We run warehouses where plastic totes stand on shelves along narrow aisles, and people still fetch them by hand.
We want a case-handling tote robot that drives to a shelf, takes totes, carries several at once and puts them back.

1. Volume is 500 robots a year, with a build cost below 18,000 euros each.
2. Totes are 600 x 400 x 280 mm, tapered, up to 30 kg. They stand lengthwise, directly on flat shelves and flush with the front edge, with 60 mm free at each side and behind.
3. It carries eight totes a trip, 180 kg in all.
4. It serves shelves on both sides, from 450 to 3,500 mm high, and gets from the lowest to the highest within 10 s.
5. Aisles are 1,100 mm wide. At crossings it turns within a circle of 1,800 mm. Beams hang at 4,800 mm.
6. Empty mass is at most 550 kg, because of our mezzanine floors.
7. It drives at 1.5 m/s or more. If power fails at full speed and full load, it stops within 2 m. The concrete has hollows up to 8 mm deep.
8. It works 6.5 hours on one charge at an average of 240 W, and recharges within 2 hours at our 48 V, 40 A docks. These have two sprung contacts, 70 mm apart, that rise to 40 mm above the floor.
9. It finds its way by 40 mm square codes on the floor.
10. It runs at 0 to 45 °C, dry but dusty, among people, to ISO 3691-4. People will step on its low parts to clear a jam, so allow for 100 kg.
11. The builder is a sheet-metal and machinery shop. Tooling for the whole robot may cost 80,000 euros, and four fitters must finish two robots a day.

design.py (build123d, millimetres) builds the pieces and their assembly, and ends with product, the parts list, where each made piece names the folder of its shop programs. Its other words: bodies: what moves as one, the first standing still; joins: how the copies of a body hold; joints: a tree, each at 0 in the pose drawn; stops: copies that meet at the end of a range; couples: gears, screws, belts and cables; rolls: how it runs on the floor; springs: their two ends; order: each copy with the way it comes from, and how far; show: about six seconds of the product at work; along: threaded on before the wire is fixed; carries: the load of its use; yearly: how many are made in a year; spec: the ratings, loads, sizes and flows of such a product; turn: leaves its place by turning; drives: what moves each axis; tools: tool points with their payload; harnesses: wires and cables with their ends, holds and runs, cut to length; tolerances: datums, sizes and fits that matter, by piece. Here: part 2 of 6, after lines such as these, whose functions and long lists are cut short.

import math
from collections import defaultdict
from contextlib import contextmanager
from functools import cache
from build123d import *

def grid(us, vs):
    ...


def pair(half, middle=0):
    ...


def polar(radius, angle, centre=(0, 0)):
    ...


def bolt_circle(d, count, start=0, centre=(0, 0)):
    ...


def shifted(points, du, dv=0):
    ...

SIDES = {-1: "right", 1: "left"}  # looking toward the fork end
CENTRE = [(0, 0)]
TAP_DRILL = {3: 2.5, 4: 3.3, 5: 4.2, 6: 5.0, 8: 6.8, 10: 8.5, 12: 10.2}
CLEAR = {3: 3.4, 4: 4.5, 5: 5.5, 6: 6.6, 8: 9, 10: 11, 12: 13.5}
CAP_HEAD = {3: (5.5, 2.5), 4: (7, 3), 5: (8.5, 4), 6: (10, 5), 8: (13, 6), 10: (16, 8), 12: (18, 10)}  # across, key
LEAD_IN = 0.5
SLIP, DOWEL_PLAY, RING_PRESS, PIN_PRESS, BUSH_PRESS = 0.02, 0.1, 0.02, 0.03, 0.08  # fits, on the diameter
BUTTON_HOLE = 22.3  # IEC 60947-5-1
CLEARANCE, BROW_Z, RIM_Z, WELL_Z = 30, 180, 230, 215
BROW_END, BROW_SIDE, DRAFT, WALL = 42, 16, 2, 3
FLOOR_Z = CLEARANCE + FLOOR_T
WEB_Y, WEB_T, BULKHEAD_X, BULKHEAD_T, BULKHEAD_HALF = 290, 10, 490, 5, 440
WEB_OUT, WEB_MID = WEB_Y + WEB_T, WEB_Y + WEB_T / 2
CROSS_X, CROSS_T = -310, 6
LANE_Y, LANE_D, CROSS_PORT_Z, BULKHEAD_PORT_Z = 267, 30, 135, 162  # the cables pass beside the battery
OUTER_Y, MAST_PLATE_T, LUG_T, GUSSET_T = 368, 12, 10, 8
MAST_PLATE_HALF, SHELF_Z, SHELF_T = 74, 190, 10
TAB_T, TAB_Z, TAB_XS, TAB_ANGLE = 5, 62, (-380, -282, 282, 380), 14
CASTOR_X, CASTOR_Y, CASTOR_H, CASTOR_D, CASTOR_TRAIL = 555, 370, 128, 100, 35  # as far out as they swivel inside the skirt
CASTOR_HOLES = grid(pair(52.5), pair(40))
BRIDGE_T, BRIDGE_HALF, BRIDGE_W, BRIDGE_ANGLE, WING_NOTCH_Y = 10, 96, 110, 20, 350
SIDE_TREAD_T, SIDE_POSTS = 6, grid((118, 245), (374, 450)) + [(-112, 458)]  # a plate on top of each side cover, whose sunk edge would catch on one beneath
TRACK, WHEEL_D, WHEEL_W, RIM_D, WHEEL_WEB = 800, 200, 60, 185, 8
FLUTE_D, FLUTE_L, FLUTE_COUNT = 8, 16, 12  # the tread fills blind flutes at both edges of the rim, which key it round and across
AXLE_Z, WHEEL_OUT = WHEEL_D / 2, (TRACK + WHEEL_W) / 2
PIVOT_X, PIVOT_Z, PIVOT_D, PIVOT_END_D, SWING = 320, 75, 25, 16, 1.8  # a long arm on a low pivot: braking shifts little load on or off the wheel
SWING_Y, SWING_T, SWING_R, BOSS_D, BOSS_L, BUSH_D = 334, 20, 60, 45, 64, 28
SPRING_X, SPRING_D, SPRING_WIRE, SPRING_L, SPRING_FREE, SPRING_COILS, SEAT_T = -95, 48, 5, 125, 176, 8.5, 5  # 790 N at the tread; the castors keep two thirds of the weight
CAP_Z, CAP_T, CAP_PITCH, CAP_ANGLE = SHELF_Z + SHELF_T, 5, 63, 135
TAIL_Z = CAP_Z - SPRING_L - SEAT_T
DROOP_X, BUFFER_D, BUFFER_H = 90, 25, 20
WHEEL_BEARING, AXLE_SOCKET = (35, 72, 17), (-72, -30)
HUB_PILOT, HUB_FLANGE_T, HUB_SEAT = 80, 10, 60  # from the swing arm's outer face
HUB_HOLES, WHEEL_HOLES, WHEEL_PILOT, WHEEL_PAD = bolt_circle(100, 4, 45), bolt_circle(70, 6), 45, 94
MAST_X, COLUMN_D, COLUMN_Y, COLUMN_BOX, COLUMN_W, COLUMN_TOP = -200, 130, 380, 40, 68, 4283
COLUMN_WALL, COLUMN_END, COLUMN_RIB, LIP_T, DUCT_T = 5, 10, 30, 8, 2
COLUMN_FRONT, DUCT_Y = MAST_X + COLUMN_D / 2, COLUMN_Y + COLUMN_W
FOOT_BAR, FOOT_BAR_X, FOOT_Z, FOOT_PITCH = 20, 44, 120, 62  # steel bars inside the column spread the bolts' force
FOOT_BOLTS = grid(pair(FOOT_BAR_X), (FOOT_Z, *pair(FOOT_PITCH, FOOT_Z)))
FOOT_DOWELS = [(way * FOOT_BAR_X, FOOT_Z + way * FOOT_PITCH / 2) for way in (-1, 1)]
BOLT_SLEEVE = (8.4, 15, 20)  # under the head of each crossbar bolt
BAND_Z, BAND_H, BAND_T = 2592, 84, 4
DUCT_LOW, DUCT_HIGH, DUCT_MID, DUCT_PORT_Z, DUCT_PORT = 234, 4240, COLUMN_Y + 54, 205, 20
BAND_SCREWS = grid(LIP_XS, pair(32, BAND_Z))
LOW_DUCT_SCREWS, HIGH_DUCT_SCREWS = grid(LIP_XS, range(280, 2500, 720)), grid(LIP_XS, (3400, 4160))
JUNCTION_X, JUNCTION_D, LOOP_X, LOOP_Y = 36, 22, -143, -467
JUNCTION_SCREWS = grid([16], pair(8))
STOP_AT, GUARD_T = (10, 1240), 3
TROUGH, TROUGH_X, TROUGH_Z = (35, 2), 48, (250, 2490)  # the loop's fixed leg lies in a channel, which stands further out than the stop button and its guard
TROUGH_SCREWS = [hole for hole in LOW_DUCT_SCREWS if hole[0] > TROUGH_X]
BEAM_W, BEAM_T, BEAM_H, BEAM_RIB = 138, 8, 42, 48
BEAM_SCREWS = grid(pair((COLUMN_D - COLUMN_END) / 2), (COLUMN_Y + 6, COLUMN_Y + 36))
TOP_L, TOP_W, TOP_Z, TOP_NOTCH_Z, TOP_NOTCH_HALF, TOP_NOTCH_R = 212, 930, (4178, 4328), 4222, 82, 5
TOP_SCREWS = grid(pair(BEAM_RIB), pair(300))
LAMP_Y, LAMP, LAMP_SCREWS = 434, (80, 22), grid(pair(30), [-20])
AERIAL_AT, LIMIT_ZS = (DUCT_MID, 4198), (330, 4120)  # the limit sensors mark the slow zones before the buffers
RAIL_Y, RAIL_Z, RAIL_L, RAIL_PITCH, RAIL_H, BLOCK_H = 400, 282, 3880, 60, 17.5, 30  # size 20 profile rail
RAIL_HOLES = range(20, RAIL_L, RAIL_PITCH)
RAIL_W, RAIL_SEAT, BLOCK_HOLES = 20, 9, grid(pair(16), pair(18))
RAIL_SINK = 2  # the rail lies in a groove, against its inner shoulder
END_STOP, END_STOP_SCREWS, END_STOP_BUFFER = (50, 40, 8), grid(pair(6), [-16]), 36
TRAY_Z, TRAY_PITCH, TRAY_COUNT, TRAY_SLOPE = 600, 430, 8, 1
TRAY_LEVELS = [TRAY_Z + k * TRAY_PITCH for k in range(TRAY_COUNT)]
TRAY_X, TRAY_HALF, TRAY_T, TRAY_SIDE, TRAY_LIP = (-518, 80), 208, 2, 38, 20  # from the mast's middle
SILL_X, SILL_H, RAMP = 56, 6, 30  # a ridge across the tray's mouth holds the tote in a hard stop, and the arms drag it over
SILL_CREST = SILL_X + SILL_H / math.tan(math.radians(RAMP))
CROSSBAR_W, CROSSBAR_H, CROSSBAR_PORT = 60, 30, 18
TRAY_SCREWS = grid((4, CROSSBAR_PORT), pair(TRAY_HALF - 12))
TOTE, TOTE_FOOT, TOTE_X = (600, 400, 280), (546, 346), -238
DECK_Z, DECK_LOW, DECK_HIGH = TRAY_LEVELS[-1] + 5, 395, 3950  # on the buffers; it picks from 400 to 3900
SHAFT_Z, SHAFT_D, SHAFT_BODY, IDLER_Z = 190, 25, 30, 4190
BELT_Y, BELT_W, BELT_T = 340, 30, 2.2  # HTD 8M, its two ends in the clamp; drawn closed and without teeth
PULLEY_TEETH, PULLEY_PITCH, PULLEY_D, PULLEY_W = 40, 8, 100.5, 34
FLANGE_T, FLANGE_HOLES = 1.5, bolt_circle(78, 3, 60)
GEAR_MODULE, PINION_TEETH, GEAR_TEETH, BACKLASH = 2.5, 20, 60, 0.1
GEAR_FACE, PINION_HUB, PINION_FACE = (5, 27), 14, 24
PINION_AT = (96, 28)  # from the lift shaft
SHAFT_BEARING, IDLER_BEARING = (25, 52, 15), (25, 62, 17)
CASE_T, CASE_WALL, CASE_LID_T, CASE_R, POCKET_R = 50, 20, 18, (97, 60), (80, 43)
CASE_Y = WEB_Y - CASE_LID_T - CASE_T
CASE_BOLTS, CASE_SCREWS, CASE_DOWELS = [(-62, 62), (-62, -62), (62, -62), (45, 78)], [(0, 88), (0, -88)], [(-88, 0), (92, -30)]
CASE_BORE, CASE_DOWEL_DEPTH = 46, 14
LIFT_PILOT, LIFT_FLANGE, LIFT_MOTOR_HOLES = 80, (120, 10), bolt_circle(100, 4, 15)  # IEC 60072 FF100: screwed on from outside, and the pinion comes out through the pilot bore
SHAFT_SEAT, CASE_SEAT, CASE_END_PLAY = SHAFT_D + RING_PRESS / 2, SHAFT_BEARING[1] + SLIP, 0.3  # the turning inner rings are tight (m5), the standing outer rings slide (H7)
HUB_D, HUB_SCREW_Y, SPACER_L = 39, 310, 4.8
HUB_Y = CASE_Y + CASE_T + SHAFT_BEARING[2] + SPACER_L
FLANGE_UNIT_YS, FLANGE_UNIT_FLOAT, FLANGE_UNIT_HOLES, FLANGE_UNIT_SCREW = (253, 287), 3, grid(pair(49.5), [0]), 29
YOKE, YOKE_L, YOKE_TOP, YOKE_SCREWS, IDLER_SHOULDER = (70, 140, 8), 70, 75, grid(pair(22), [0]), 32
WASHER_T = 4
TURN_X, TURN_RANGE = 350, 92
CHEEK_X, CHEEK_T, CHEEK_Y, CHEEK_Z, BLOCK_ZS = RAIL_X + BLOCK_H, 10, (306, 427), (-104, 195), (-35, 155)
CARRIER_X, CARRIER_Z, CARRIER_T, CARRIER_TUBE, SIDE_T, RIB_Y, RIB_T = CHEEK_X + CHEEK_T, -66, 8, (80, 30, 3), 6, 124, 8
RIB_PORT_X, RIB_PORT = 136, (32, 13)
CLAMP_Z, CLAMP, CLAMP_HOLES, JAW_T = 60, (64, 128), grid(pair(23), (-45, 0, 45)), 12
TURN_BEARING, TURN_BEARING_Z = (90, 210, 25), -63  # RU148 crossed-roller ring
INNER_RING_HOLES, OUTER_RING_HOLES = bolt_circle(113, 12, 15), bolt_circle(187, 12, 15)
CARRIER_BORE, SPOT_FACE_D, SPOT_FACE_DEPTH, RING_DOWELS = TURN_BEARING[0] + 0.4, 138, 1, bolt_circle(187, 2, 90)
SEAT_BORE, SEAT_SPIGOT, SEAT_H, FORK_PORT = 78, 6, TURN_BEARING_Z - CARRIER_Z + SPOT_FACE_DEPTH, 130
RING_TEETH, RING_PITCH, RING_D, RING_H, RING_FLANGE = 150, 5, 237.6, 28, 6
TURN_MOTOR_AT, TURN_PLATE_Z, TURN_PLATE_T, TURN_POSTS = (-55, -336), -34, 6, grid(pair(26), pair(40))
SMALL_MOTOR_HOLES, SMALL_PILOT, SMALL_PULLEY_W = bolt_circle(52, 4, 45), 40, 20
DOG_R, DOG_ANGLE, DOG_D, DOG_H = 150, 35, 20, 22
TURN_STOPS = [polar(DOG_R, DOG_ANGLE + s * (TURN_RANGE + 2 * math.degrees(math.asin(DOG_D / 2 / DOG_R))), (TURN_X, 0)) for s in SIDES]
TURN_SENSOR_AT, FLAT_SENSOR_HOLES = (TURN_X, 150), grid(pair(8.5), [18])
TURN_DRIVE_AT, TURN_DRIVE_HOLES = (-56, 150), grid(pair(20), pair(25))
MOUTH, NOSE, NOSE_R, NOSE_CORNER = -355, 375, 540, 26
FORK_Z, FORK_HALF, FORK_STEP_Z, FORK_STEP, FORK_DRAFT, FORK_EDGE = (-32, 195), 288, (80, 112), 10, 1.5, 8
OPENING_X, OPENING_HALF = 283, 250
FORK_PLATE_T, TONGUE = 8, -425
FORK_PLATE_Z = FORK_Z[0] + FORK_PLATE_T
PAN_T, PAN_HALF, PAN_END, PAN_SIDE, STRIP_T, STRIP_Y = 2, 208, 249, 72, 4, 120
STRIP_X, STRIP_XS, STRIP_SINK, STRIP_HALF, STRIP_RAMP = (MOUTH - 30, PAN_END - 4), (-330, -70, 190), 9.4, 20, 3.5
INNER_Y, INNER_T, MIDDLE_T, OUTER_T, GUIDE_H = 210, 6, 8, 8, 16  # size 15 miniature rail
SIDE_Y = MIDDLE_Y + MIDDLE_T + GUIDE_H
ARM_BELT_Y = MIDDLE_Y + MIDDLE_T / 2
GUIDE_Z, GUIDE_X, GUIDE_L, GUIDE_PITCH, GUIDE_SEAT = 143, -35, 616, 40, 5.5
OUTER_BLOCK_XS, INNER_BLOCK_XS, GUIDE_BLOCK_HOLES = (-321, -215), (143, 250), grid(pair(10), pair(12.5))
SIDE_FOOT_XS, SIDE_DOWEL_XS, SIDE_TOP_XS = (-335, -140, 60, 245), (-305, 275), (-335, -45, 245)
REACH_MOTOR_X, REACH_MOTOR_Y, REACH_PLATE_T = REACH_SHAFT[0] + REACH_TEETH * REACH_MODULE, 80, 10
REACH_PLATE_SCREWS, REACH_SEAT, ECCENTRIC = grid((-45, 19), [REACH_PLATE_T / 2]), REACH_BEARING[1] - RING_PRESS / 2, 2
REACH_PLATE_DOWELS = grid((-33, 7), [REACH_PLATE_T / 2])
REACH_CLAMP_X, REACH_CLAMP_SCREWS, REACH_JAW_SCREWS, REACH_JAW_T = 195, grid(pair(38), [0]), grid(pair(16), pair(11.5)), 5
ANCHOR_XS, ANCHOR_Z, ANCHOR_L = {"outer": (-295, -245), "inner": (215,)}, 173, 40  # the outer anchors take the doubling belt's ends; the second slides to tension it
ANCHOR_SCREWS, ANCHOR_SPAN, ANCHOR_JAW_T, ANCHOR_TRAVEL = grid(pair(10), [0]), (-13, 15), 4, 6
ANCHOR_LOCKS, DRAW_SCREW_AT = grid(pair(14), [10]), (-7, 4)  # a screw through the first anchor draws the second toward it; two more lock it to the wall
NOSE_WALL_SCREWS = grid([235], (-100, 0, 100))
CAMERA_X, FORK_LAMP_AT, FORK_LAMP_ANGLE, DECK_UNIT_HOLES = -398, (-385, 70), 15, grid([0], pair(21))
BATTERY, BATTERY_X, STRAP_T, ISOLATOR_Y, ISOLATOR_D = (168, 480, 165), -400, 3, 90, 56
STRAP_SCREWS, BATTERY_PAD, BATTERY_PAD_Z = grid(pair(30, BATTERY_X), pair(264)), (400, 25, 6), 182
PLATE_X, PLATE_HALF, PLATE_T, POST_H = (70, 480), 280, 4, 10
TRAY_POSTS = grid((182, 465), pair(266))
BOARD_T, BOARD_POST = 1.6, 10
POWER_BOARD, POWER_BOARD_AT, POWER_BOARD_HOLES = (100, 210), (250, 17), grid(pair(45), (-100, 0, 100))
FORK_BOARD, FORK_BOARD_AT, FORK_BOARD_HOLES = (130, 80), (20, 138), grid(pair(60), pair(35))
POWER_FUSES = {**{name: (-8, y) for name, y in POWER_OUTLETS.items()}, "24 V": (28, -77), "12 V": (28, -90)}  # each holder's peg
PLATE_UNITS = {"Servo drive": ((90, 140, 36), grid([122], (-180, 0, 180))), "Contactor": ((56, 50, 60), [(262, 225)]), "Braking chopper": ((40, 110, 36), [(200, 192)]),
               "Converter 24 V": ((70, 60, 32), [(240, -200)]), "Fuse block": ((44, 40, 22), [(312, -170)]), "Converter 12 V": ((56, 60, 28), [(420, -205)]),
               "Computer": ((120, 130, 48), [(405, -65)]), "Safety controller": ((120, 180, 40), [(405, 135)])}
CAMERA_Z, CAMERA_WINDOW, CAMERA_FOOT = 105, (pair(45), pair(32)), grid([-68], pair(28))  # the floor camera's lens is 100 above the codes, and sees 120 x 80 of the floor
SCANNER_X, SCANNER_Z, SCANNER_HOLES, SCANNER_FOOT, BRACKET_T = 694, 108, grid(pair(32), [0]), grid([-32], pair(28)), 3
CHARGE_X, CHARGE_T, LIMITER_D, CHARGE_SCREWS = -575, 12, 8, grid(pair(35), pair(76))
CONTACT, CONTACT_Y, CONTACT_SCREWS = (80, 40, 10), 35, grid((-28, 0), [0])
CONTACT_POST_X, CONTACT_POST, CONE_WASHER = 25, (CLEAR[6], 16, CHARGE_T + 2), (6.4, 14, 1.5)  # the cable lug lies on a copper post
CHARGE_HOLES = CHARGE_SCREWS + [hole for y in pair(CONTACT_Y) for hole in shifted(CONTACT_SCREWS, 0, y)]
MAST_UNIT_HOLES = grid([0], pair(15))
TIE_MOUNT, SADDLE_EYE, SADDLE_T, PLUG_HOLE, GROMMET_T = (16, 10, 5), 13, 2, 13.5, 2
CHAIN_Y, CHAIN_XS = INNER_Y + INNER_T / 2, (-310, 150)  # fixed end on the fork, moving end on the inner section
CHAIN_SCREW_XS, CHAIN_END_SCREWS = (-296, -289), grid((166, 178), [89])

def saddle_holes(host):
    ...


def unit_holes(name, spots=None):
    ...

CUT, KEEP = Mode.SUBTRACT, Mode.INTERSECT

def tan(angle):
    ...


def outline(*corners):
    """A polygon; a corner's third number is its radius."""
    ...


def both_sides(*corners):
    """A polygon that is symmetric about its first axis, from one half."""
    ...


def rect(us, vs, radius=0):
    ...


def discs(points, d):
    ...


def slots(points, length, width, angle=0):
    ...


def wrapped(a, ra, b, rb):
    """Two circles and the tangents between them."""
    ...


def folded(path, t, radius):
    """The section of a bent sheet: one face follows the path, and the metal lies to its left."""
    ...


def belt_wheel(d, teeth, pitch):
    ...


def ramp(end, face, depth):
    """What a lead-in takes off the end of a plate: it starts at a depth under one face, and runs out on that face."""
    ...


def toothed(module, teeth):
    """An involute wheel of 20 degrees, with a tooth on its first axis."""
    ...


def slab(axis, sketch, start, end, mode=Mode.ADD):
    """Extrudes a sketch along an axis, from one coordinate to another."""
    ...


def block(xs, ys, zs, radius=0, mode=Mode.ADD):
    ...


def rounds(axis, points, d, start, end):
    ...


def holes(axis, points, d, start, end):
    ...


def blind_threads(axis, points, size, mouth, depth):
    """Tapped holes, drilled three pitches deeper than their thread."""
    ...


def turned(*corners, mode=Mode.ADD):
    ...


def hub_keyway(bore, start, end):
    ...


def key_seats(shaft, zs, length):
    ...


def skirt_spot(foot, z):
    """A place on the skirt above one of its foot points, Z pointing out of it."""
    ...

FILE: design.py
@cache
def make_side_tread():
    """Turned over, it serves the other side; it stays clear of the hood and the lower end stop."""
    with BuildPart() as p:
        slab("z", outline((-123, 380, 5), (-94, 380), (-94, 346, 5), (294, 346, 8), (294, 468, 8), (-123, 468, 8)), *pair(SIDE_TREAD_T / 2))
        holes("z", SIDE_POSTS, CLEAR[5], *pair(SIDE_TREAD_T))
    return p.part


@cache
def make_cross_member():
    with BuildPart() as p:
        slab("x", rect(pair(WEB_Y), (FLOOR_Z, SHELF_Z + SHELF_T)), 0, CROSS_T)
        slab("x", slots(grid((-170, 0, 170), [118]), 130, 90), 0, CROSS_T, CUT)
        holes("x", grid(pair(LANE_Y), [CROSS_PORT_Z]), LANE_D, 0, CROSS_T)
    return p.part


@cache
def make_mast_plate():
    with BuildPart() as p:
        slab("y", rect(pair(MAST_PLATE_HALF), (FLOOR_Z, SHELF_Z + SHELF_T)), *pair(MAST_PLATE_T / 2))
        holes("y", FOOT_BOLTS, 12, *pair(MAST_PLATE_T))
        holes("y", FOOT_DOWELS, 10 + DOWEL_PLAY, *pair(MAST_PLATE_T))
    return p.part


@cache
def make_mast_gusset():
    with BuildPart() as p:
        slab("x", outline((WEB_OUT + 8, FLOOR_Z), (OUTER_Y - 8, FLOOR_Z), (OUTER_Y, FLOOR_Z + 8), (OUTER_Y, SHELF_Z + SHELF_T), (WEB_OUT, SHELF_Z + SHELF_T), (WEB_OUT, FLOOR_Z + 8)), *pair(GUSSET_T / 2))
    return p.part


@cache
def make_spring_shelf():
    with BuildPart() as p:
        block((MAST_X + MAST_PLATE_HALF, 30), (WEB_OUT, OUTER_Y - 2), pair(SHELF_T / 2))
        holes("z", [(SPRING_X, SWING_Y)], SPRING_D + 1.5, *pair(SHELF_T))  # the spring goes in through it, at its free length
        holes("z", bolt_circle(CAP_PITCH, 2, CAP_ANGLE, (SPRING_X, SWING_Y)), 6, *pair(SHELF_T))
        holes("z", [(0, SWING_Y)], CLEAR[6], *pair(SHELF_T))
        holes("z", saddle_holes("Spring shelf"), 4, *pair(SHELF_T))
    return p.part


@cache
def make_pivot_lug():
    with BuildPart() as p:
        slab("y", outline((-55, FLOOR_Z), (55, FLOOR_Z), (28, PIVOT_Z + 30, 20), (-28, PIVOT_Z + 30, 20)), *pair(LUG_T / 2))
        holes("y", [(0, PIVOT_Z)], PIVOT_D, *pair(LUG_T))
    return p.part


@cache
def make_castor_bridge():
    with BuildPart() as p:
        slab("y", folded([(-BRIDGE_HALF, FLOOR_Z), (-BRIDGE_HALF, CASTOR_H), (BRIDGE_HALF, CASTOR_H), (BRIDGE_HALF, FLOOR_Z)], BRIDGE_T, 15), *pair(BRIDGE_W / 2))
        holes("z", CASTOR_HOLES, 10, CASTOR_H, CASTOR_H + BRIDGE_T)
    return p.part


@cache
def make_skirt_tab():
    """Stands on the floor plate's edge, behind a screw of the skirt."""
    behind_skirt = lambda z: ((CLEARANCE - z) * tan(DRAFT) - WALL, z)
    with BuildPart() as p:
        slab("y", folded([(-32, FLOOR_Z), behind_skirt(FLOOR_Z), behind_skirt(TAB_Z + 10)], TAB_T, TAB_T), *pair(10))
        with Locations(skirt_spot(Location(), TAB_Z)):
            Cylinder(2.5, 20, mode=CUT)
    return p.part


# ---------------------------------------------------------------- wheel drives


@cache
def make_swing_arm():
    neck, tail, eye = AXLE_Z - FLOOR_Z - BUFFER_H - 7.6, TAIL_Z - AXLE_Z, PIVOT_Z - AXLE_Z
    with BuildPart() as p:
        with BuildSketch(Plane.XZ):
            Circle(SWING_R)
            add(outline((0, -neck), (DROOP_X + 30, -neck, 60), (PIVOT_X - 10, eye - neck, 60), (PIVOT_X + neck, eye - neck, 30), (PIVOT_X + neck, eye + neck, 30), (0, neck)))
            add(outline((0, tail), (SPRING_X - 20, tail), (SPRING_X - 20, tail - 22, 8), (0, tail - 22)))
        extrude(amount=SWING_T / 2, both=True)
        holes("y", CENTRE, HUB_PILOT, *pair(SWING_T))
        holes("y", [(PIVOT_X, eye)], BOSS_D + 0.2, *pair(SWING_T))
        holes("y", HUB_HOLES, CLEAR[6], *pair(SWING_T))
        blind_threads("z", [(SPRING_X, 0)], 6, tail, -11)
    return p.part


@cache
def make_pivot_boss():
    with BuildPart() as p:
        turned((BUSH_D, 0, LEAD_IN), (BOSS_D, 0, LEAD_IN), (BOSS_D, BOSS_L, LEAD_IN), (BUSH_D, BOSS_L, LEAD_IN))
    return p.part


@cache
def make_pivot_pin():
    d, end, length = PIVOT_D - 0.04, PIVOT_END_D - 0.04, OUTER_Y + LUG_T + 2 - WEB_OUT
    with BuildPart() as p:
        turned((0, 1 - WEB_T), (end, 1 - WEB_T, LEAD_IN), (end, 0), (d, 0, LEAD_IN), (d, length, 1), (0, length))
        blind_threads("z", CENTRE, 8, 1 - WEB_T, 18)
    return p.part


@cache
def make_spring_seat():
    spigot = SPRING_D - 2 * SPRING_WIRE - 3
    with BuildPart() as p:
        turned((CLEAR[6], 0), (SPRING_D, 0, LEAD_IN), (SPRING_D, SEAT_T, LEAD_IN), (spigot, SEAT_T), (spigot, 12, 1), (CLEAR[6], 12))
    return p.part


@cache
def make_spring_cap():
    """Its two long screws catch while the spring is still free, and draw it down to the shelf."""
    with BuildPart() as p:
        for ear in bolt_circle(CAP_PITCH, 2):
            slab("z", wrapped((0, 0), SPRING_D / 2 + 3, ear, 8), 0, CAP_T)
        holes("z", bolt_circle(CAP_PITCH, 2), CLEAR[6], 0, CAP_T)
    return p.part


@cache
def make_wheel_hub():
    bore, pilot = WHEEL_BEARING[1] + SLIP, HUB_PILOT - 0.04
    with BuildPart() as p:
        turned((bore, -6, LEAD_IN), (pilot, -6, LEAD_IN), (pilot, 0), (116, 0, LEAD_IN), (116, HUB_FLANGE_T, LEAD_IN), (86, HUB_FLANGE_T), (86, HUB_SEAT + 4, 1), (64, HUB_SEAT + 4), (64, HUB_SEAT), (bore, HUB_SEAT))
        holes("z", HUB_HOLES, CLEAR[6], 0, HUB_FLANGE_T)
    return p.part


@cache
def make_hub_spacer():
    length = HUB_SEAT - 2 * WHEEL_BEARING[2] + SWING_T - 3.1
    with BuildPart() as p:
        turned((64, 0), (WHEEL_BEARING[1] - 0.2, 0, LEAD_IN), (WHEEL_BEARING[1] - 0.2, length, LEAD_IN), (64, length))
    return p.part


@cache
def make_wheel_axle():
    """From the face that the outer bearing stops on."""
    d, clip, (mouth, floor) = WHEEL_BEARING[0] + RING_PRESS, -2 * WHEEL_BEARING[2], AXLE_SOCKET
    face = WHEEL_OUT - WHEEL_WEB - (SWING_Y + SWING_T / 2 + HUB_SEAT)
    with BuildPart() as p:
        turned((20, mouth, LEAD_IN), (d, mouth, 1), (d, clip - 1.6), (33, clip - 1.6), (33, clip), (d, clip), (d, 0), (43, 0), (43, 6), (90, 6, LEAD_IN), (90, face, LEAD_IN),  # DIN 471 groove
               (WHEEL_PILOT - 0.04, face), (WHEEL_PILOT - 0.04, face + 7, LEAD_IN), (27, face + 7), (27, floor), (20, floor))
        hub_keyway(20, mouth, floor)
        holes("z", WHEEL_HOLES, 8, 6, face)
    return p.part


def wheel_hollow(stock):
    """The inside as cast, from the rim's edge to the pad that the axle bears on."""
    return [(RIM_D - 16 + 0.1 * stock, -WHEEL_W - stock), (RIM_D - 21, -10), (RIM_D - 28, 1 - WHEEL_WEB), (WHEEL_PAD + 1, 1 - WHEEL_WEB), (WHEEL_PAD - stock, -WHEEL_WEB - stock)]


def flutes(mode):
    for zs in ((-FLUTE_L, 0), (-WHEEL_W, FLUTE_L - WHEEL_W)):
        slab("z", discs(bolt_circle(RIM_D, FLUTE_COUNT, 180 / FLUTE_COUNT), FLUTE_D), *zs, mode)


@cache
def make_wheel_centre():
    with BuildPart() as p:
        turned((WHEEL_PILOT, 0), (RIM_D, 0), (RIM_D, -WHEEL_W), *wheel_hollow(0), (WHEEL_PILOT, -WHEEL_WEB, 1))
        holes("z", WHEEL_HOLES, CLEAR[8], -WHEEL_WEB, 0)
        flutes(CUT)
    return p.part


@cache
def make_tyre():
    shoulder = WHEEL_D - 1
    with BuildPart() as p:
        turned((RIM_D, 0), (shoulder, 0, 3), (WHEEL_D, -WHEEL_W / 2), (shoulder, -WHEEL_W, 3), (RIM_D, -WHEEL_W))
        flutes(Mode.ADD)
    return p.part


@cache
def make_end_washer():
    with BuildPart() as p:
        rounds("z", CENTRE, 36, 0, WASHER_T)
        holes("z", CENTRE, CLEAR[8], 0, WASHER_T)
    return p.part


# ---------------------------------------------------------------- carriers of the electrics


@cache
def make_electronics_plate():
    with BuildPart() as p:
        block(PLATE_X, pair(PLATE_HALF), (0, PLATE_T), 10)
        holes("z", TRAY_POSTS, CLEAR[6], 0, PLATE_T)
        holes("z", [hole for name in PLATE_UNITS for hole in unit_holes(name)], 4, 0, PLATE_T)
        holes("z", shifted(POWER_BOARD_HOLES, *POWER_BOARD_AT), CLEAR[3], 0, PLATE_T)
        holes("z", saddle_holes("Electronics plate"), 4, 0, PLATE_T)
    return p.part


def bare_board(size, mounting_holes, pegs=()):
    with BuildPart() as p:
        with BuildSketch():
            Rectangle(*size)
        extrude(amount=BOARD_T)
        holes("z", mounting_holes, 3.2, 0, BOARD_T)
        if pegs:
            holes("z", pegs, 2.4, 0, BOARD_T)
    return p.part


@cache
def make_power_board():
    return bare_board(POWER_BOARD, POWER_BOARD_HOLES, POWER_FUSES.values())


@cache
def make_fork_board():
    return bare_board(FORK_BOARD, FORK_BOARD_HOLES)


@cache
def make_battery_strap():
    half, top = BATTERY[1] / 2 + 0.3, BATTERY[2]
    with BuildPart() as p:
        slab("x", folded([(-half - 36, 0), (-half, 0), (-half, top), (half, top), (half, 0), (half + 36, 0)], STRAP_T, 3), *pair(50, BATTERY_X))
        holes("z", STRAP_SCREWS, 7.5, 0, STRAP_T)
        holes("z", [(BATTERY_X, ISOLATOR_Y)], ISOLATOR_D, top, top + STRAP_T)
    return p.part


@cache
def make_scanner_bracket():
    with BuildPart() as p:
        slab("y", folded([(-50, FLOOR_Z), (0, FLOOR_Z), (0, SCANNER_Z + 20)], BRACKET_T, 3), *pair(42))
        holes("z", SCANNER_FOOT, CLEAR[5], FLOOR_Z, FLOOR_Z + BRACKET_T)
        slab("x", slots(shifted(SCANNER_HOLES, 0, SCANNER_Z), 10, CLEAR[5], 90), -BRACKET_T, 0, CUT)
        slab("x", slots([(0, SCANNER_Z)], 46, 24), -BRACKET_T, 0, CUT)
    return p.part


@cache
def make_camera_bracket():
    rear, front = CAMERA_WINDOW[0]
    with BuildPart() as p:
        slab("y", folded([(rear - 36, FLOOR_Z), (rear - 3, FLOOR_Z), (rear - 3, CAMERA_Z - BRACKET_T), (front - 12, CAMERA_Z - BRACKET_T)], BRACKET_T, 3), *pair(45))
        holes("z", CAMERA_FOOT, CLEAR[5], FLOOR_Z, FLOOR_Z + BRACKET_T)
        holes("z", CENTRE, 42, CAMERA_Z - BRACKET_T, CAMERA_Z)
        holes("z", unit_holes("Floor camera"), 4, CAMERA_Z - BRACKET_T, CAMERA_Z)
    return p.part


def contact_block_outline():
    return rect(pair(52), pair(88), 6)


@cache
def make_contact_block():
    with BuildPart() as p:
        slab("z", contact_block_outline(), 0, CHARGE_T)
        holes("z", CHARGE_HOLES, LIMITER_D + 0.1, 0, CHARGE_T)
        holes("z", grid([CONTACT_POST_X], pair(CONTACT_Y)), CONTACT_POST[1] + 1, 0, CHARGE_T)
    return p.part


@cache
def make_charging_contact():
    with BuildPart() as p:
        block(pair(CONTACT[0] / 2), pair(CONTACT[1] / 2), (-CONTACT[2], 0))
        holes("z", CONTACT_SCREWS + [(CONTACT_POST_X, 0)], 6, -CONTACT[2], 0)
    return p.part


def make_contact_post():
    return make_sleeve(*CONTACT_POST)


# ---------------------------------------------------------------- mast


def column_section(side):
    """A three-cell box, and two lips that make a cable duct on its outer side."""
    half, y = COLUMN_D / 2, lambda v: side * (COLUMN_Y + v)
    with BuildSketch() as s:
        add(outline((-half, y(0), 2), (half, y(0), 2), (half, y(COLUMN_W)), (half - LIP_T, y(COLUMN_W)), (half - LIP_T, y(COLUMN_BOX), 2),
                    (LIP_T - half, y(COLUMN_BOX), 2), (LIP_T - half, y(COLUMN_W)), (-half, y(COLUMN_W))))
        for cell in ((COLUMN_END - half, -COLUMN_RIB - 2.5), pair(COLUMN_RIB - 2.5), (COLUMN_RIB + 2.5, half - COLUMN_END)):
            add(rect(cell, (y(COLUMN_WALL), y(COLUMN_BOX - COLUMN_WALL)), 2), mode=CUT)
        add(rect((half - RAIL_SINK, half), (side * (RAIL_Y - RAIL_W / 2), side * (RAIL_Y + RAIL_W / 2 + 1))), mode=CUT)
    return s.sketch


CROSSBAR_BOLTS = grid(pair(CROSSBAR_PORT), [z - TRAY_T - CROSSBAR_H / 2 for z in TRAY_LEVELS])
END_STOP_ZS = {1: DECK_LOW + CHEEK_Z[0] - BUFFER_H, -1: DECK_HIGH + CHEEK_Z[1] + BUFFER_H}  # by the way the buffer points


def column(side):
    half, through = COLUMN_D / 2, (side * COLUMN_Y, side * (COLUMN_Y + COLUMN_BOX))
    with BuildPart() as p:
        slab("z", column_section(side), FLOOR_Z, COLUMN_TOP)
        for bolts, d, passing in ((FOOT_BOLTS, 12, CAP_HEAD[12][0]), (CROSSBAR_BOLTS, 8, BOLT_SLEEVE[1])):  # heads and sleeves pass the outer wall
            holes("y", bolts, CLEAR[d], *through)
            holes("y", bolts, passing + 1, through[1] - side * COLUMN_WALL, through[1])
        holes("y", [(side * x, z) for x, z in FOOT_DOWELS], 10, through[0], through[0] + side * COLUMN_WALL)
        holes("y", saddle_holes("Column"), 4, through[1] - side * COLUMN_WALL, through[1])
        blind_threads("y", LOW_DUCT_SCREWS + HIGH_DUCT_SCREWS + BAND_SCREWS, 4, side * DUCT_Y, -side * 12)
        blind_threads("z", [(x, side * y) for x, y in BEAM_SCREWS], 6, COLUMN_TOP, -14)
        holes("x", [(side * RAIL_Y, RAIL_Z + z) for z in RAIL_HOLES], 5, half - COLUMN_END, half)
        holes("x", [(side * RAIL_Y + y, z + way * dz) for way, z in END_STOP_ZS.items() for y, dz in END_STOP_SCREWS], 6, half - COLUMN_END, half)
        holes("x", [(side * DUCT_MID, DUCT_PORT_Z)], DUCT_PORT, half - LIP_T, half)
        for x, spots in ((-half, [AERIAL_AT]), (half - LIP_T, grid([DUCT_MID], LIMIT_ZS) if side > 0 else [])):
            for y, z in spots:
                holes("x", [(side * y, z)], PLUG_HOLE, x, x + LIP_T)
                holes("x", shifted(MAST_UNIT_HOLES, side * y, z), 4, x, x + LIP_T)
    return p.part


@cache
def make_right_column():
    return column(-1)


@cache
def make_left_column():
    return column(1)


@cache
def make_foot_bar():
    with BuildPart() as p:
        block(pair(FOOT_BAR / 2), pair(FOOT_BAR / 2), pair(FOOT_PITCH + 18), 2)
        holes("y", grid([0], (0, *pair(FOOT_PITCH))), 13, *pair(FOOT_BAR))
        holes("y", [(0, FOOT_PITCH / 2)], 10 - PIN_PRESS, *pair(FOOT_BAR))
    return p.part


def duct_cover(zs, screws):
    slab("y", rect(pair(COLUMN_D / 2), zs), *pair(DUCT_T / 2))
    slab("y", slots(screws + BAND_SCREWS, 7, CLEAR[4], 90), *pair(DUCT_T), CUT)


@cache
def make_lower_duct_cover():
    with BuildPart() as p:
        duct_cover((DUCT_LOW, BAND_Z - 20), LOW_DUCT_SCREWS)
        holes("y", [STOP_AT], BUTTON_HOLE, *pair(DUCT_T))
    return p.part


@cache
def make_upper_duct_cover():
    with BuildPart() as p:
        duct_cover((BAND_Z + 20, DUCT_HIGH), HIGH_DUCT_SCREWS)
    return p.part


@cache
def make_loop_trough():
    """It lies with one side on the right duct cover, open to the front."""
    (side, wall), screws = TROUGH, shifted(TROUGH_SCREWS, -TROUGH_X)
    with BuildPart() as p:
        block(pair(side / 2), (0, side), TROUGH_Z)
        block(pair(side / 2 - wall), (wall, side), TROUGH_Z, mode=CUT)
        holes("x", screws, CLEAR[5], -side, 0)
        holes("x", screws, CLEAR[8], 0, side)  # screw and driver pass here
    return p.part


def band():
    half = COLUMN_D / 2 + BAND_T + 0.5
    slab("z", folded([(half, 22), (half, 0), (-half, 0), (-half, 22)], BAND_T, BAND_T), *pair(BAND_H / 2, BAND_Z))
    holes("y", BAND_SCREWS, CLEAR[4], -BAND_T, 0)


@cache
def make_left_band():
    with BuildPart() as p:
        band()
    return p.part


@cache
def make_right_band():
    with BuildPart() as p:
        band()
        holes("y", [(JUNCTION_X, BAND_Z)], JUNCTION_D + 1, -BAND_T, 0)
        holes("y", shifted(JUNCTION_SCREWS, 0, BAND_Z), 4, -BAND_T, 0)
    return p.part


@cache
def make_stop_guard():
    with BuildPart() as p:
        slab("x", folded([(-28, 0), (72, 0), (57, 32)], GUARD_T, GUARD_T), *pair(26))
        holes("z", CENTRE, BUTTON_HOLE, 0, GUARD_T)
    return p.part


def crossbar_ports():
    """The two screw ports are level when the bar's top has the trays' slope."""
    drop = TRAY_T + CROSSBAR_H / 2
    return [(v.X, v.Y) for v in (Vector(x, -drop).rotate(Axis.Z, -TRAY_SLOPE) for x in pair(CROSSBAR_PORT))]


def crossbar_section():
    half, top, middle = CROSSBAR_W / 2, -TRAY_T, -TRAY_T - CROSSBAR_H / 2
    with BuildSketch() as s:
        add(rect(pair(half), (top - CROSSBAR_H, top), 1))
        add(rect(pair(11), (top - CROSSBAR_H + 4, top - 8), 2), mode=CUT)
        for way in (-1, 1):
            add(rect((way * (half - 5), way * (half + 5)), pair(11, middle), 2), mode=CUT)
        add(discs(crossbar_ports(), TAP_DRILL[8]), mode=CUT)
    return s.sketch


@cache
def make_crossbar():
    with BuildPart() as p:
        slab("y", crossbar_section(), *pair(COLUMN_Y))
        for side in SIDES:
            holes("y", crossbar_ports(), 8, side * COLUMN_Y, side * (COLUMN_Y - 18))
        holes("z", TRAY_SCREWS, 6, -TRAY_T - CROSSBAR_H, 0)
    return p.part


def tray_slots():
    return slots(grid([TOTE_X - 40], pair(85)), 360, 60)


@cache
def make_tray():
    (rear, front), side_end = TRAY_X, SILL_X - 10
    with BuildPart() as p:
        slab("x", folded([(-TRAY_HALF, TRAY_SIDE), (-TRAY_HALF, -TRAY_T), (TRAY_HALF, -TRAY_T), (TRAY_HALF, TRAY_SIDE)], TRAY_T, 2), rear + 6, side_end)
        slab("y", folded([(rear, TRAY_LIP), (rear, -TRAY_T), (rear + 10, -TRAY_T)], TRAY_T, 2), *pair(TRAY_HALF - 8))
        slab("y", folded([(front, SILL_H - (front - SILL_CREST) * tan(RAMP)), (SILL_CREST, SILL_H), (SILL_X, 0), (side_end, 0)], TRAY_T, 2), *pair(TRAY_HALF - 8))
        slab("y", outline((side_end - 20, TRAY_SIDE), (side_end, 20), (side_end, TRAY_SIDE)), *pair(TRAY_HALF), CUT)
        slab("z", tray_slots(), -TRAY_T, 0, CUT)
        holes("z", TRAY_SCREWS, CLEAR[6], -TRAY_T, 0)
    return p.part


def top_beam_section():
    half, (inner, outer) = BEAM_W / 2, pair(LIP_T / 2, BEAM_RIB)
    corners = [(half, 0), (half, BEAM_T), (outer, BEAM_T, 1), (outer, BEAM_H), (inner, BEAM_H), (inner, BEAM_T, 1)]
    return outline(*corners, *[(-c[0], *c[1:]) for c in corners[::-1]])


@cache
def make_top_beam():
    with BuildPart() as p:
        slab("y", top_beam_section(), *pair(DUCT_Y))
        for side in SIDES:
            holes("z", [(x, side * y) for x, y in BEAM_SCREWS], CLEAR[6], 0, BEAM_H)
            holes("z", shifted(YOKE_SCREWS, 0, side * BELT_Y), CLEAR[8], 0, BEAM_T)
            holes("z", [(x, side * (LAMP_Y + y)) for x, y in LAMP_SCREWS], 4, 0, BEAM_T)
            holes("z", [(0, side * LAMP_Y)], PLUG_HOLE, 0, BEAM_T)
        blind_threads("z", TOP_SCREWS, 4, BEAM_H, -11)
    return p.part


def top_body(inset):
    low, high = TOP_Z
    with BuildPart() as p:
        with BuildSketch(Plane.XY.offset(low)):
            RectangleRounded(TOP_L - 2 * inset, TOP_W - 2 * inset, 22 - inset)
        extrude(amount=high - low - inset, taper=DRAFT)
        fillet(p.edges().group_by(Axis.Z)[-1], 10 - inset)
    return p.part


def lamp_windows():
    return slots(grid([0], pair(LAMP_Y)), LAMP[0] + 3, LAMP[1] + 3)


def top_notch():
    return rect(pair(TOP_NOTCH_HALF), (TOP_Z[0] - 20, TOP_NOTCH_Z), TOP_NOTCH_R)


@cache
def make_top_housing():
    with BuildPart() as p:
        add(top_body(0))
        add(top_body(WALL), mode=CUT)
        slab("y", top_notch(), *pair(TOP_W), CUT)
        slab("z", lamp_windows(), TOP_Z[1] - 2 * WALL, TOP_Z[1], CUT)
        holes("z", TOP_SCREWS, CLEAR[5], TOP_Z[1] - 2 * WALL, TOP_Z[1])
    return p.part


@cache
def make_end_stop():
    """An angle on the column's front; Z is the way its buffer points."""
    out, down, t = END_STOP
    with BuildPart() as p:
        slab("y", outline((0, 0), (out, 0), (out, -t), (t, -t), (t, -down), (0, -down)), *pair(20))
        holes("x", END_STOP_SCREWS, CLEAR[6], 0, t)
        holes("z", [(END_STOP_BUFFER, 0)], CLEAR[6], -t, 0)
    return p.part


# ---------------------------------------------------------------- lift drive

SHAFT_ENDS = (-BELT_Y - PULLEY_W / 2, BELT_Y + PULLEY_W / 2 - 1)
GEAR_Y = CASE_Y + CASE_WALL

SHAFT_SHOULDERS = (FLANGE_UNIT_FLOAT - FLANGE_UNIT_YS[0], GEAR_Y - SHAFT_BEARING[2])
SHAFT_SEAT_YS = (SHAFT_SHOULDERS[1], HUB_Y - SPACER_L)  # ground, under both bearings and the gear
KEY_YS, KEY_L = (-BELT_Y + 2, GEAR_Y + 15, BELT_Y - 2), 25


@cache
def make_lift_shaft():
    """The gear case alone locates it: the screw in that end clamps bearing rings, gear and pulley. The flange unit slides on it to meet its web."""
    (near, far), (right, left), d = SHAFT_SHOULDERS, SHAFT_ENDS, SHAFT_D - SLIP
    with BuildPart() as p:
        turned((0, right), (d, right, 1), (d, near), (SHAFT_BODY, near), (SHAFT_BODY, far), *[(SHAFT_SEAT, y) for y in SHAFT_SEAT_YS], (d, SHAFT_SEAT_YS[1]), (d, left, 1), (0, left))
        key_seats(SHAFT_D, KEY_YS, KEY_L)
        for side, end in zip(SIDES, SHAFT_ENDS):
            blind_threads("z", CENTRE, 8, end, -side * 18)
    return p.part


def case_outline():
    return wrapped((0, 0), CASE_R[0], PINION_AT, CASE_R[1])


def case_pocket():
    with BuildSketch() as s:
        Circle(POCKET_R[0])
        with Locations(PINION_AT):
            Circle(POCKET_R[1])
    return s.sketch


@cache
def make_gear_case():
    with BuildPart() as p:
        slab("y", case_outline(), 0, CASE_T)
        slab("y", case_pocket(), CASE_WALL, CASE_T, CUT)
        holes("y", CENTRE, CASE_SEAT, CASE_WALL - SHAFT_BEARING[2], CASE_WALL)
        holes("y", CENTRE, CASE_BORE, 0, CASE_WALL)
        holes("y", [PINION_AT], LIFT_PILOT, 0, CASE_WALL)
        blind_threads("y", shifted([(x, -z) for x, z in LIFT_MOTOR_HOLES], *PINION_AT), 6, 0, 12)
        holes("y", CASE_BOLTS, CLEAR[8], 0, CASE_T)
        holes("y", CASE_SCREWS, CLEAR[6], 0, CASE_T)
        holes("y", CASE_DOWELS, 6 - PIN_PRESS, CASE_T - CASE_DOWEL_DEPTH, CASE_T)
    return p.part


@cache
def make_gear_case_lid():
    with BuildPart() as p:
        slab("y", case_outline(), 0, CASE_LID_T)
        holes("y", CENTRE, CASE_SEAT, 0, SHAFT_BEARING[2] + CASE_END_PLAY)
        holes("y", CENTRE, CASE_BORE, 0, CASE_LID_T)
        holes("y", CASE_BOLTS, CLEAR[8], 0, CASE_LID_T)
        holes("y", CASE_SCREWS, 6, 0, CASE_LID_T)
        holes("y", CASE_DOWELS, 6 + DOWEL_PLAY, 0, CASE_LID_T)
    return p.part


@cache
def make_lift_gear():
    length = CASE_T - CASE_WALL
    with BuildPart() as p:
        slab("z", toothed(GEAR_MODULE, GEAR_TEETH), *GEAR_FACE)
        holes("z", CENTRE, HUB_D - 2, 0, length)
        turned((SHAFT_D, 0, LEAD_IN), (HUB_D, 0), (HUB_D, length), (SHAFT_D, length, LEAD_IN))
        hub_keyway(SHAFT_D, 0, length)
    return p.part


def hubbed_gear(module, teeth, bore, hub_d, hub, face, set_screw):
    """A keyed gear with a set screw through its hub, opposite the key."""
    with BuildPart() as p:
        slab("z", toothed(module, teeth), hub, hub + face)
        holes("z", CENTRE, hub_d - 2, hub, hub + face)
        turned((bore, 0, LEAD_IN), (hub_d, 0, LEAD_IN), (hub_d, hub + face), (bore, hub + face, LEAD_IN))
        hub_keyway(bore, 0, hub + face)
        holes("x", [(0, hub / 2)], set_screw, -hub_d, 0)
    return p.part


@cache
def make_lift_pinion():
    return hubbed_gear(GEAR_MODULE, PINION_TEETH, 20, 36, PINION_HUB, PINION_FACE, 5)


@cache
def make_lift_pulley():
    half, hub = PULLEY_W / 2, HUB_Y - BELT_Y
    with BuildPart() as p:
        slab("z", belt_wheel(PULLEY_D, PULLEY_TEETH, PULLEY_PITCH), -half, half)
        holes("z", CENTRE, HUB_D - 2, -half, half)
        turned((SHAFT_D, hub, LEAD_IN), (HUB_D, hub), (HUB_D, half), (SHAFT_D, half, LEAD_IN))
        hub_keyway(SHAFT_D, hub, half)
        holes("x", [(0, HUB_SCREW_Y - BELT_Y)], 5, -HUB_D, 0)
        for way in (-1, 1):
            blind_threads("z", FLANGE_HOLES, 4, way * half, -way * 8)
    return p.part


@cache
def make_tension_pulley():
    half, bore = PULLEY_W / 2, IDLER_BEARING[1] - RING_PRESS
    with BuildPart() as p:
        slab("z", belt_wheel(PULLEY_D, PULLEY_TEETH, PULLEY_PITCH), -half, half)
        holes("z", CENTRE, bore, -half, half)
        chamfer(p.edges().filter_by(GeomType.CIRCLE).filter_by(lambda e: abs(e.radius - bore / 2) < 0.01), LEAD_IN)
        for way in (-1, 1):
            blind_threads("z", FLANGE_HOLES, 4, way * half, -way * 8)
    return p.part


@cache
def make_pulley_flange():
    with BuildPart() as p:
        rounds("z", CENTRE, 108, 0, FLANGE_T)
        holes("z", CENTRE, 55, 0, FLANGE_T)
        holes("z", FLANGE_HOLES, CLEAR[4], 0, FLANGE_T)
    return p.part


@cache
def make_tension_yoke():
    wide, high, wall = YOKE
    with BuildPart() as p:
        slab("x", rect(pair(wide / 2), (YOKE_TOP - high, YOKE_TOP), 2 * wall), *pair(YOKE_L / 2))
        slab("x", rect(pair(wide / 2 - wall), (YOKE_TOP - high + wall, YOKE_TOP - wall), wall), *pair(YOKE_L / 2), CUT)
        holes("y", CENTRE, IDLER_BEARING[0], -wide, 0)
        holes("y", CENTRE, IDLER_SHOULDER, 0, wide)
        holes("z", YOKE_SCREWS, 8, YOKE_TOP - wall, YOKE_TOP)
    return p.part


@cache
def make_tension_axle():
    """Its screw clamps both bearings and the spacer to the yoke's inner wall. The thick end floats in the other wall, so the tube's width doesn't count."""
    d, thick, half, shoulder = IDLER_BEARING[0] - SLIP, IDLER_SHOULDER - 0.05, YOKE[0] / 2, IDLER_BEARING[2]
    with BuildPart() as p:
        turned((0, 1.5 - half), (d, 1.5 - half, LEAD_IN), (d, shoulder), (thick, shoulder, 0.3), (thick, half, LEAD_IN), (0, half))
        blind_threads("z", CENTRE, 8, 1.5 - half, 18)
    return p.part


def ring_spacer(length):
    return make_sleeve(25.2, 33, length)


def make_axle_spacer():
    return ring_spacer(SPACER_L)


def make_idler_spacer():
    return ring_spacer(YOKE[0] / 2 - YOKE[2] - IDLER_BEARING[2])


# ---------------------------------------------------------------- carriage


@cache
def make_carriage_beam():
    wide, high, wall = CARRIER_TUBE
    with BuildPart() as p:
        with BuildSketch(Plane.XZ):
            RectangleRounded(wide, high, 1.5 * wall)
            RectangleRounded(wide - 2 * wall, high - 2 * wall, 0.5 * wall, mode=CUT)
        extrude(amount=CHEEK_Y[1], both=True)
    return p.part


@cache
def make_carriage_plate():
    front = CARRIER_X + CARRIER_TUBE[0] + 30
    with BuildPart() as p:
        slab("z", both_sides((CARRIER_X, CHEEK_Y[1]), (front, CHEEK_Y[1], 10), (front, 250, 40), (110, 180, 40), (TURN_X + 82, 180, 40)), -CARRIER_T, 0)
        block((40, TURN_X - 150), pair(80), (-CARRIER_T, 0), 25, CUT)
        holes("z", [(TURN_X, 0)], CARRIER_BORE, -CARRIER_T, 0)
        holes("z", [(TURN_X, 0)], SPOT_FACE_D, -SPOT_FACE_DEPTH, 0)  # milled flat after welding
        holes("z", shifted(INNER_RING_HOLES, TURN_X), CLEAR[8], -CARRIER_T, 0)
        holes("z", TURN_STOPS, 8, -CARRIER_T, 0)
        holes("z", shifted(TURN_POSTS, *TURN_MOTOR_AT), 6, -CARRIER_T, 0)
        holes("z", shifted(FLAT_SENSOR_HOLES, *TURN_SENSOR_AT), 3, -CARRIER_T, 0)
        slab("z", slots(shifted([TURN_SENSOR_AT], 0, 20), 54, 7, 90), -CARRIER_T, 0, CUT)  # the sensor's lead slips in from the edge
        holes("z", saddle_holes("Carriage plate"), 4, -CARRIER_T, 0)
    return p.part


def rib_port(more, x=0):
    return rect(pair(RIB_PORT[0] / 2 + more, x), pair(RIB_PORT[1] + more), 5 + more)


@cache
def make_carriage_rib():
    start = CARRIER_X + CARRIER_TUBE[0]
    with BuildPart() as p:
        slab("y", outline((start, 0), (TURN_X + 70, 0), (TURN_X + 70, -8), (start, 2 - CARRIER_TUBE[1])), *pair(RIB_T / 2))
        slab("y", rib_port(0, RIB_PORT_X), *pair(RIB_T), CUT)  # the fork's cable passes here
    return p.part


@cache
def make_carriage_cheek():
    with BuildPart() as p:
        slab("x", outline((CHEEK_Y[0], CHEEK_Z[0]), (CHEEK_Y[1] + 14, CHEEK_Z[0]), (CHEEK_Y[1] + 14, CHEEK_Z[1], 3), (RAIL_Y - 32, CHEEK_Z[1], 5), (CHEEK_Y[0], CLAMP_Z + 45, 5)), *pair(CHEEK_T / 2))
        holes("x", [hole for z in BLOCK_ZS for hole in shifted(BLOCK_HOLES, RAIL_Y, z)], 6.2, *pair(CHEEK_T))
        holes("x", shifted(CLAMP_HOLES, BELT_Y, CLAMP_Z), CLEAR[6], *pair(CHEEK_T))
    return p.part


@cache
def make_carriage_side():
    front = CARRIER_X + CARRIER_TUBE[0]
    with BuildPart() as p:
        slab("y", outline((CARRIER_X, CHEEK_Z[0]), (front + 4, CHEEK_Z[0], 5), (front + 4, CARRIER_Z + 10, 5), (front - 8, CHEEK_Z[1] - 6, 5), (CARRIER_X, CHEEK_Z[1] - 6)), *pair(SIDE_T / 2))
        holes("y", shifted(TURN_DRIVE_HOLES, *TURN_DRIVE_AT), CLEAR[5], *pair(SIDE_T))
        holes("y", [TURN_DRIVE_AT], 30, *pair(SIDE_T))
        holes("y", saddle_holes("Carriage side"), 4, *pair(SIDE_T))
    return p.part


BELT_BACK = MAST_X + PULLEY_D / 2 + BELT_T  # of the run that carries the carriage


@cache
def make_lift_belt_clamp():
    """Stands on the cheek's back; the belt's two ends lie in its groove."""
    high = CHEEK_X - BELT_BACK
    with BuildPart() as p:
        block(pair(CLAMP[0] / 2), pair(CLAMP[1] / 2), (0, high + BELT_T))
        block(pair(BELT_W / 2 + 0.5), pair(CLAMP[1]), (high, high + BELT_T), mode=CUT)
        holes("z", CLAMP_HOLES, CLEAR[6], 0, high + BELT_T)
    return p.part


def jaw_section(length, thick, pitch):
    """A clamp plate's profile, with a groove for each tooth of the belt."""
    count = int(length / pitch) - 1
    with BuildSketch() as s:
        add(rect(pair(length / 2), (0, thick)))
        add(slots([((k - (count - 1) / 2) * pitch, 0) for k in range(count)], 0.85 * pitch, 0.65 * pitch, 90), mode=CUT)
    return s.sketch


@cache
def make_lift_clamp_plate():
    with BuildPart() as p:
        slab("x", jaw_section(CLAMP[1], JAW_T, PULLEY_PITCH), *pair(CLAMP[0] / 2))
        holes("z", CLAMP_HOLES, 6, 0, JAW_T)
    return p.part


@cache
def make_bearing_seat():
    pilot, low, high = TURN_BEARING[0] - 0.04, -SEAT_SPIGOT, SEAT_H + SEAT_SPIGOT
    with BuildPart() as p:
        turned((SEAT_BORE, low, 2), (pilot, low, LEAD_IN), (pilot, 0), (134, 0), (134, SEAT_H), (pilot, SEAT_H), (pilot, high, LEAD_IN), (SEAT_BORE, high, 2))
        holes("z", INNER_RING_HOLES, CLEAR[8], 0, SEAT_H)
    return p.part


@cache
def make_turn_ring():
    """The large pulley of the turn belt; it caps the bearing's outer ring."""
    bore = TURN_BEARING[1] + 0.15
    with BuildPart() as p:
        slab("z", belt_wheel(RING_D, RING_TEETH, RING_PITCH), -RING_H, 0)
        holes("z", CENTRE, bore, -RING_H, -RING_FLANGE)
        chamfer(p.edges().filter_by(GeomType.CIRCLE).filter_by(lambda e: abs(e.radius - bore / 2) < 0.01).sort_by(Axis.Z)[0], LEAD_IN)
        holes("z", CENTRE, 164, -RING_H, 0)
        holes("z", OUTER_RING_HOLES, CLEAR[8], -RING_FLANGE, 0)
        holes("z", RING_DOWELS, 6 - PIN_PRESS, -RING_FLANGE, 0)
    return p.part


@cache
def make_turn_motor_plate():
    toward_axis = math.degrees(math.atan2(-TURN_MOTOR_AT[1], TURN_X - TURN_MOTOR_AT[0]))
    with BuildPart() as p:
        block(pair(38), pair(52), (0, TURN_PLATE_T), 12)
        holes("z", CENTRE, SMALL_PILOT + 0.3, 0, TURN_PLATE_T)
        holes("z", SMALL_MOTOR_HOLES, CLEAR[5], 0, TURN_PLATE_T)
        slab("z", slots(TURN_POSTS, 12, CLEAR[6], toward_axis), 0, TURN_PLATE_T, CUT)  # the slots tension the belt
    return p.part


@cache
def make_turn_dog():
    with BuildPart() as p:
        turned((8.5, 0), (DOG_D, 0), (DOG_D, DOG_H, LEAD_IN), (8.5, DOG_H))
    return p.part


# ---------------------------------------------------------------- fork


def fork_plan(z, inset=0, step=0, mouth=MOUTH - 40):
    """The fork housing's outline at a height: straight sides and a round nose."""
    lean = (z - FORK_Z[0]) * tan(FORK_DRAFT) + inset
    half, radius = FORK_HALF - lean - step, NOSE_R - lean
    shoulder = NOSE - NOSE_R + math.sqrt(radius**2 - half**2)
    with BuildSketch(Plane.XY.offset(z)) as s:
        with BuildLine():
            Polyline((shoulder, half), (mouth + lean, half), (mouth + lean, -half), (shoulder, -half))
            ThreePointArc((shoulder, -half), (NOSE - lean, 0), (shoulder, half))
        make_face()
        fillet(s.vertices(), NOSE_CORNER - inset)
    return s.sketch


def fork_body(inset):
    low, high = (z - inset * FORK_STEP / (FORK_STEP_Z[1] - FORK_STEP_Z[0]) / 2 for z in FORK_STEP_Z)
    with BuildPart() as p:
        loft([fork_plan(FORK_Z[0] - inset, inset), fork_plan(low, inset), fork_plan(high, inset, FORK_STEP), fork_plan(FORK_Z[1] - inset, inset, FORK_STEP)], ruled=True)
        fillet(p.faces().sort_by(Axis.Z)[-1].edges(), FORK_EDGE - inset)
    return p.part


def fork_opening():
    return rect((MOUTH - 30, OPENING_X), pair(OPENING_HALF), 6)


HOUSING_SCREWS = grid(SIDE_TOP_XS, pair(SIDE_Y + OUTER_T / 2))


@cache
def make_fork_housing():
    with BuildPart() as p:
        add(fork_body(0))
        add(fork_body(WALL), mode=CUT)
        split(bisect_by=Plane.YZ.offset(MOUTH))
        slab("z", fork_opening(), FORK_STEP_Z[1], FORK_Z[1] + 1, CUT)
        holes("z", HOUSING_SCREWS, 5.2, FORK_Z[1] - WALL - 0.5, FORK_Z[1] + 1)
    return p.part


DECK_UNIT_SPOTS = {"Fork camera": [Pos(CAMERA_X, 0)], "Fork lamp": [Pos(FORK_LAMP_AT[0], s * FORK_LAMP_AT[1]) * Rot(0, 0, s * FORK_LAMP_ANGLE) for s in SIDES]}
DECK_SCREWS = grid(STRIP_XS, pair(STRIP_Y))


def tongue(half):
    """The rounded lip that bridges the gap to a shelf."""
    with BuildSketch() as s:
        with BuildLine():
            ThreePointArc((MOUTH, half), (TONGUE, 0), (MOUTH, -half))
            Line((MOUTH, -half), (MOUTH, half))
        make_face()
    return s.sketch


def dowel_slots():
    """Each arm's rear dowel only sets its direction."""
    return slots(grid(SIDE_DOWEL_XS[:1], pair(SIDE_Y + OUTER_T / 2)), 8, 4 + DOWEL_PLAY)


@cache
def make_fork_plate():
    zs = (FORK_Z[0], FORK_PLATE_Z)
    with BuildPart() as p:
        extrude(fork_plan(FORK_Z[0], WALL + 2), FORK_PLATE_T, dir=(0, 0, 1))
        split(bisect_by=Plane.YZ.offset(MOUTH))
        slab("z", tongue(PAN_HALF - 10), *zs)
        holes("z", CENTRE, FORK_PORT, *zs)
        for s in SIDES:
            block((-300, -110), (s * 40, s * 180), zs, 20, CUT)
            block(pair(22, REACH_CLAMP_X), pair(17, s * ARM_BELT_Y), zs, 4, CUT)  # a driver reaches the belt clamp through it
        holes("z", OUTER_RING_HOLES, CLEAR[8], *zs)
        holes("z", [polar(DOG_R, DOG_ANGLE)], 8, *zs)
        holes("z", grid(SIDE_FOOT_XS, pair(SIDE_Y + OUTER_T / 2)) + shifted(REACH_PLATE_SCREWS, REACH_MOTOR_X, REACH_MOTOR_Y), CLEAR[5], *zs)
        holes("z", grid(SIDE_DOWEL_XS[1:], pair(SIDE_Y + OUTER_T / 2)) + shifted(REACH_PLATE_DOWELS, REACH_MOTOR_X, REACH_MOTOR_Y), 4 + DOWEL_PLAY, *zs)
        slab("z", dowel_slots(), *zs, CUT)
        holes("z", RING_DOWELS, 6 + DOWEL_PLAY, *zs)
        holes("z", DECK_SCREWS + NOSE_WALL_SCREWS, 4, *zs)
        holes("z", grid(CHAIN_SCREW_XS, pair(CHAIN_Y)), 3, *zs)
        holes("z", [tuple((spot * Pos(hole)).position)[:2] for spots in DECK_UNIT_SPOTS.values() for spot in spots for hole in DECK_UNIT_HOLES], 3, *zs)
        holes("z", saddle_holes("Fork plate"), 4, *zs)
    return p.part


@cache
def make_fork_deck():
    under = -STRIP_T - PAN_T
    with BuildPart() as p:
        slab("x", folded([(-PAN_HALF, PAN_SIDE), (-PAN_HALF, under), (PAN_HALF, under), (PAN_HALF, PAN_SIDE)], PAN_T, 2), MOUTH, PAN_END)
        slab("z", tongue(PAN_HALF - 10), under, -STRIP_T)
        holes("z", DECK_SCREWS, CLEAR[4], under, 0)
    return p.part


def strip_outline():
    with BuildSketch() as s:
        add(rect(STRIP_X, pair(STRIP_HALF)))
        for near, far in zip(STRIP_XS, STRIP_XS[1:]):  # two slits between the screws take up its growth in the warm
            for side in SIDES:
                add(rect(pair(1, (near + far) / 2 + 2.5 * side), (side * (6 - STRIP_HALF), side * STRIP_HALF)), mode=CUT)
    return s.sketch


@cache
def make_wear_strip():
    with BuildPart() as p:
        slab("z", strip_outline(), -STRIP_T, 0)
        slab("y", ramp(STRIP_X[0], 0, STRIP_RAMP), *pair(STRIP_HALF), CUT)
        with Locations(*grid(STRIP_XS, [0])):
            CounterSinkHole(CLEAR[4] / 2, STRIP_SINK / 2, counter_sink_angle=90)
    return p.part


def anchor_holes(section):
    return [hole for x in ANCHOR_XS[section] for hole in shifted(ANCHOR_SCREWS, x, ANCHOR_Z)]


def tension_slots():
    return slots(shifted(ANCHOR_LOCKS, ANCHOR_XS["outer"][1], ANCHOR_Z), ANCHOR_TRAVEL + CLEAR[3], CLEAR[3])


def guide_block_holes(xs):
    return [hole for x in xs for hole in shifted(GUIDE_BLOCK_HOLES, x, GUIDE_Z)]
